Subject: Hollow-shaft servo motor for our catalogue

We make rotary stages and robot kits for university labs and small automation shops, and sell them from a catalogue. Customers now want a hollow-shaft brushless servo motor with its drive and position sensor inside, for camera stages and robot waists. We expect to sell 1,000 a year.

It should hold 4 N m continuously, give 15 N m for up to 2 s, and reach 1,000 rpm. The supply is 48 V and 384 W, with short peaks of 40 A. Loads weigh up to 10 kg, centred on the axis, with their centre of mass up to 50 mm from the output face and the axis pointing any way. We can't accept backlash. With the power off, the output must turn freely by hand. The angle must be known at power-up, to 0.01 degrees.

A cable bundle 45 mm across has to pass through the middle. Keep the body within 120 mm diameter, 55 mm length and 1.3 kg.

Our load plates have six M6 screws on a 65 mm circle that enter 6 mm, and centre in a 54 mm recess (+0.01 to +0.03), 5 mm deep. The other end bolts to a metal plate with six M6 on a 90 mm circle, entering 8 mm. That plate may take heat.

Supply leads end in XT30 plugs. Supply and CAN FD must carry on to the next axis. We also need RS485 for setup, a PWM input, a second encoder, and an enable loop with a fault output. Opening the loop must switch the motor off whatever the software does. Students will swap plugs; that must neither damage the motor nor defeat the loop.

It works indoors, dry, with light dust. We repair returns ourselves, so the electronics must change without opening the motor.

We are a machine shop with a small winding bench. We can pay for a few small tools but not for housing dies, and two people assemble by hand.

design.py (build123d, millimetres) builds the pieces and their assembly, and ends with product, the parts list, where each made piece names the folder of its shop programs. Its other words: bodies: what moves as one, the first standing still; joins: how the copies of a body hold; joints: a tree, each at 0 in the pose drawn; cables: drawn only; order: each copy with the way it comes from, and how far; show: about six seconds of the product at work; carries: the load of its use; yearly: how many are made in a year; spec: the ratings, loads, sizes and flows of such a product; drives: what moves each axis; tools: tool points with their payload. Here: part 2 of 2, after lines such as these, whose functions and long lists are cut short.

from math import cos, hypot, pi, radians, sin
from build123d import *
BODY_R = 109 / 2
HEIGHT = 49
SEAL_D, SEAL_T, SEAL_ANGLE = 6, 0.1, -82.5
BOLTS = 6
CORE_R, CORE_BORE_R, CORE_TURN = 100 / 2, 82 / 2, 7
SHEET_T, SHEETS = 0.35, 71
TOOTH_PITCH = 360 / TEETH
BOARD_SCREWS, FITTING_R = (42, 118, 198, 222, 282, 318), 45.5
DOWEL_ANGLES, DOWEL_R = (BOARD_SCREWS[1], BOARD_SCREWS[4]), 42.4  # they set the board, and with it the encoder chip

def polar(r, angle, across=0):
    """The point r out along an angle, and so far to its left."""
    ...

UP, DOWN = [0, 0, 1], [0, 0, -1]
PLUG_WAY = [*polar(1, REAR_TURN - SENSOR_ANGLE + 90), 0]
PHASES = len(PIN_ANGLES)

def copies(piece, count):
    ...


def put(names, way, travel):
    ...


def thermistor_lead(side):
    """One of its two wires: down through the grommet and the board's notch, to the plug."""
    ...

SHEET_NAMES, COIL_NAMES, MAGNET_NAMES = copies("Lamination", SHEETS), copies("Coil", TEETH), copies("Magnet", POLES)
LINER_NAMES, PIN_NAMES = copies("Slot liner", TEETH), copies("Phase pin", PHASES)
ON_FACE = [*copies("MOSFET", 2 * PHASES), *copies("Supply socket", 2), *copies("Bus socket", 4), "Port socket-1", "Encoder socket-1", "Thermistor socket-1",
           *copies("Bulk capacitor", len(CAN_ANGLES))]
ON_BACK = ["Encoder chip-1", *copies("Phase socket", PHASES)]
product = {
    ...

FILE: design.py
    # On 48 V it runs at 1,000 rpm unloaded, and gives 4 N m up to 800 rpm within its 384 W. The winding then loses 42 W cold, through the host.
    # The peak is for 2 s from a warm winding; the controller limits it by the current's square over time, and by the thermistor.
    "drives": [{"joint": "output", "by": [SHEET_NAMES[SHEETS // 2], "Magnet-1"], "rated": 4, "peak": 15, "speed": 6000, "brake": False}],
    "tools": [{"on": "Rotor cap-1", "at": [0, 0, HEIGHT], "payload_kg": 10}],
    # Rails: VBUS 24 to 48 V, 8 A (40 A peak), on two Supply sockets in parallel, which share peaks over 30 A. A splitter lead feeds the next joint.
    #   Two Bulk capacitors, 200 uF, and 105 uF of ceramics hold its ripple to 1 V at 40 A and 40 kHz, and damp the supply lead.
    #   12 V, 0.5 A from an LM5164 for the gate drivers; 5 V, 0.5 A from a TPS562200 for the encoders; 3.3 V, 0.2 A from an AP2112K for the logic.
    # Motor: three half bridges of 100 V and 100 A, each through a phase socket, a phase pin and the Winding board to twelve coils and the star point.
    # Encoder: Encoder chip-1 on the back of the board, by SPI. Winding thermistor: a twin lead and a keyed plug to an ADC input.
    # Bus sockets 1 to 4: CAN FD in, CAN FD out, RS485 for setup, PWM. Encoder socket: second encoder. Port socket: enable loop and fault.
    # Stop: the six gate signals pass AND gates that only the closed enable loop opens, whatever the controller does.
    #   Each signal has a pull-down, so the bridges are off while the controller starts, is reset or is programmed.
    #   Comparators shut the same gates at 60 A in any shunt, and at 56 V on VBUS: the rotor then coasts, and returns no more energy.
    # The host gives fuse and contactor, and a battery or a braking clamp (52 V, 400 W) that takes back the energy of a stop. There is no brake or fan.
    # Commutation and the limits on current and heat need the controller's firmware, which is left out
    "cables": [thermistor_lead(-1), thermistor_lead(1)],
    "order": [
        {"put": ["Stator base-1"]},
        put(copies("Phase bush", PHASES), UP, 35),
        put(copies("Dowel", len(DOWEL_ANGLES)), DOWN, 15),
        put(["Bearing outer ring-1", "Bearing inner ring-1"], UP, 20),  # each slides in by its outer ring, wet with retaining compound
        put(["Bearing spacer-1"], DOWN, 35),
        put(["Bearing outer ring-2", "Bearing inner ring-2"], DOWN, 30),  # a mandrel clamps both in line against the ledge until they have cured
        {"group": "stator", "steps": [
            {"put": SHEET_NAMES[:1]},
            *[put([name], UP, 2) for name in SHEET_NAMES[1:]],  # stacked to the core's height, within one sheet
            put(LINER_NAMES, UP, 27),
            put(["End insulator-1"], DOWN, 5),
            put(["End insulator-2"], UP, 5),
            *[put([name], [*polar(1, CORE_TURN + k * TOOTH_PITCH), 0], 8) for k, name in enumerate(COIL_NAMES)],
            {"group": "terminals", "steps": [{"put": ["Winding board-1"]}, put(PIN_NAMES, DOWN, 3)]},
            put(["@terminals"], DOWN, 4),  # soldered in a jig that sets the pins true to the core's keys
            put(["Thermistor-1"], DOWN, 5)]},  # the stator is then trickled full of resin, cured, and tested at 500 V
        put(["@stator"], UP, 40),  # the keys lead it before the pins reach their bushes
        put(["Grommet-1"], DOWN, 15),  # drawn over the thermistor's plug once that has passed the hole
        {"group": "rotor", "steps": [{"put": ["Rotor cap-1"]}, put(["Rotor ring-1"], DOWN, 50), put(MAGNET_NAMES, DOWN, 45)]},
        put(["@rotor"], UP, 50),  # lowered on a mandrel through the bore; the journal slides, and is in the bearing before the magnets reach the core
        {"group": "encoder", "steps": [{"put": ["Shaft nut-1"]}, put(["Encoder ring-1"], DOWN, 8)]},
        put(["@encoder"], DOWN, 20),  # 25 N m, which clamps the inner rings with 3 kN
        {"group": "drive", "steps": [{"put": ["Drive board-1"]}, put(ON_BACK, UP, 10), put(ON_FACE, DOWN, 10)]},  # the cans are staked with silicone
        put(["@drive"], DOWN, 15),
        put(copies("Board screw", len(BOARD_SCREWS)), DOWN, 15),  # with removable threadlocker
        {"put": ["Thermistor plug-1"], "path": [[4 * v for v in PLUG_WAY], [0, 0, -10]]},
        {"group": "cover", "steps": [{"put": ["Rear cover-1"]}, put(copies("Thermal pad", PHASES), UP, 8)]},
        put(["@cover"], DOWN, 12),
        put(copies("Cover screw", BOLTS), DOWN, 15),  # with removable threadlocker
        put(["Tamper seal-1"], [*polar(1, SEAL_ANGLE), 0], 10),
    ],
    "show": [
        {"move": {"output": 90}, "seconds": 1},
        {"move": {"output": -45}, "seconds": 1.2},
        {"move": {"output": 0}, "seconds": 0.8},
        {"move": {"output": 720}, "seconds": 3},
    ],
    "carries": [{"on": ["Rotor cap-1"], "newtons": 100}],
    "spec": {"size": [2 * BODY_R, 2 * BODY_R, HEIGHT], "grams": 1130, "volts": 48, "watts": 384,
             "loads": [{"joint": "output", "newton_metres": 15}],
             "mates": [["Rotor cap-1", "PCD 65"], ["Rotor cap-1", "M6"], ["Stator base-1", "PCD 90"], ["Stator base-1", "M6"]]},
}
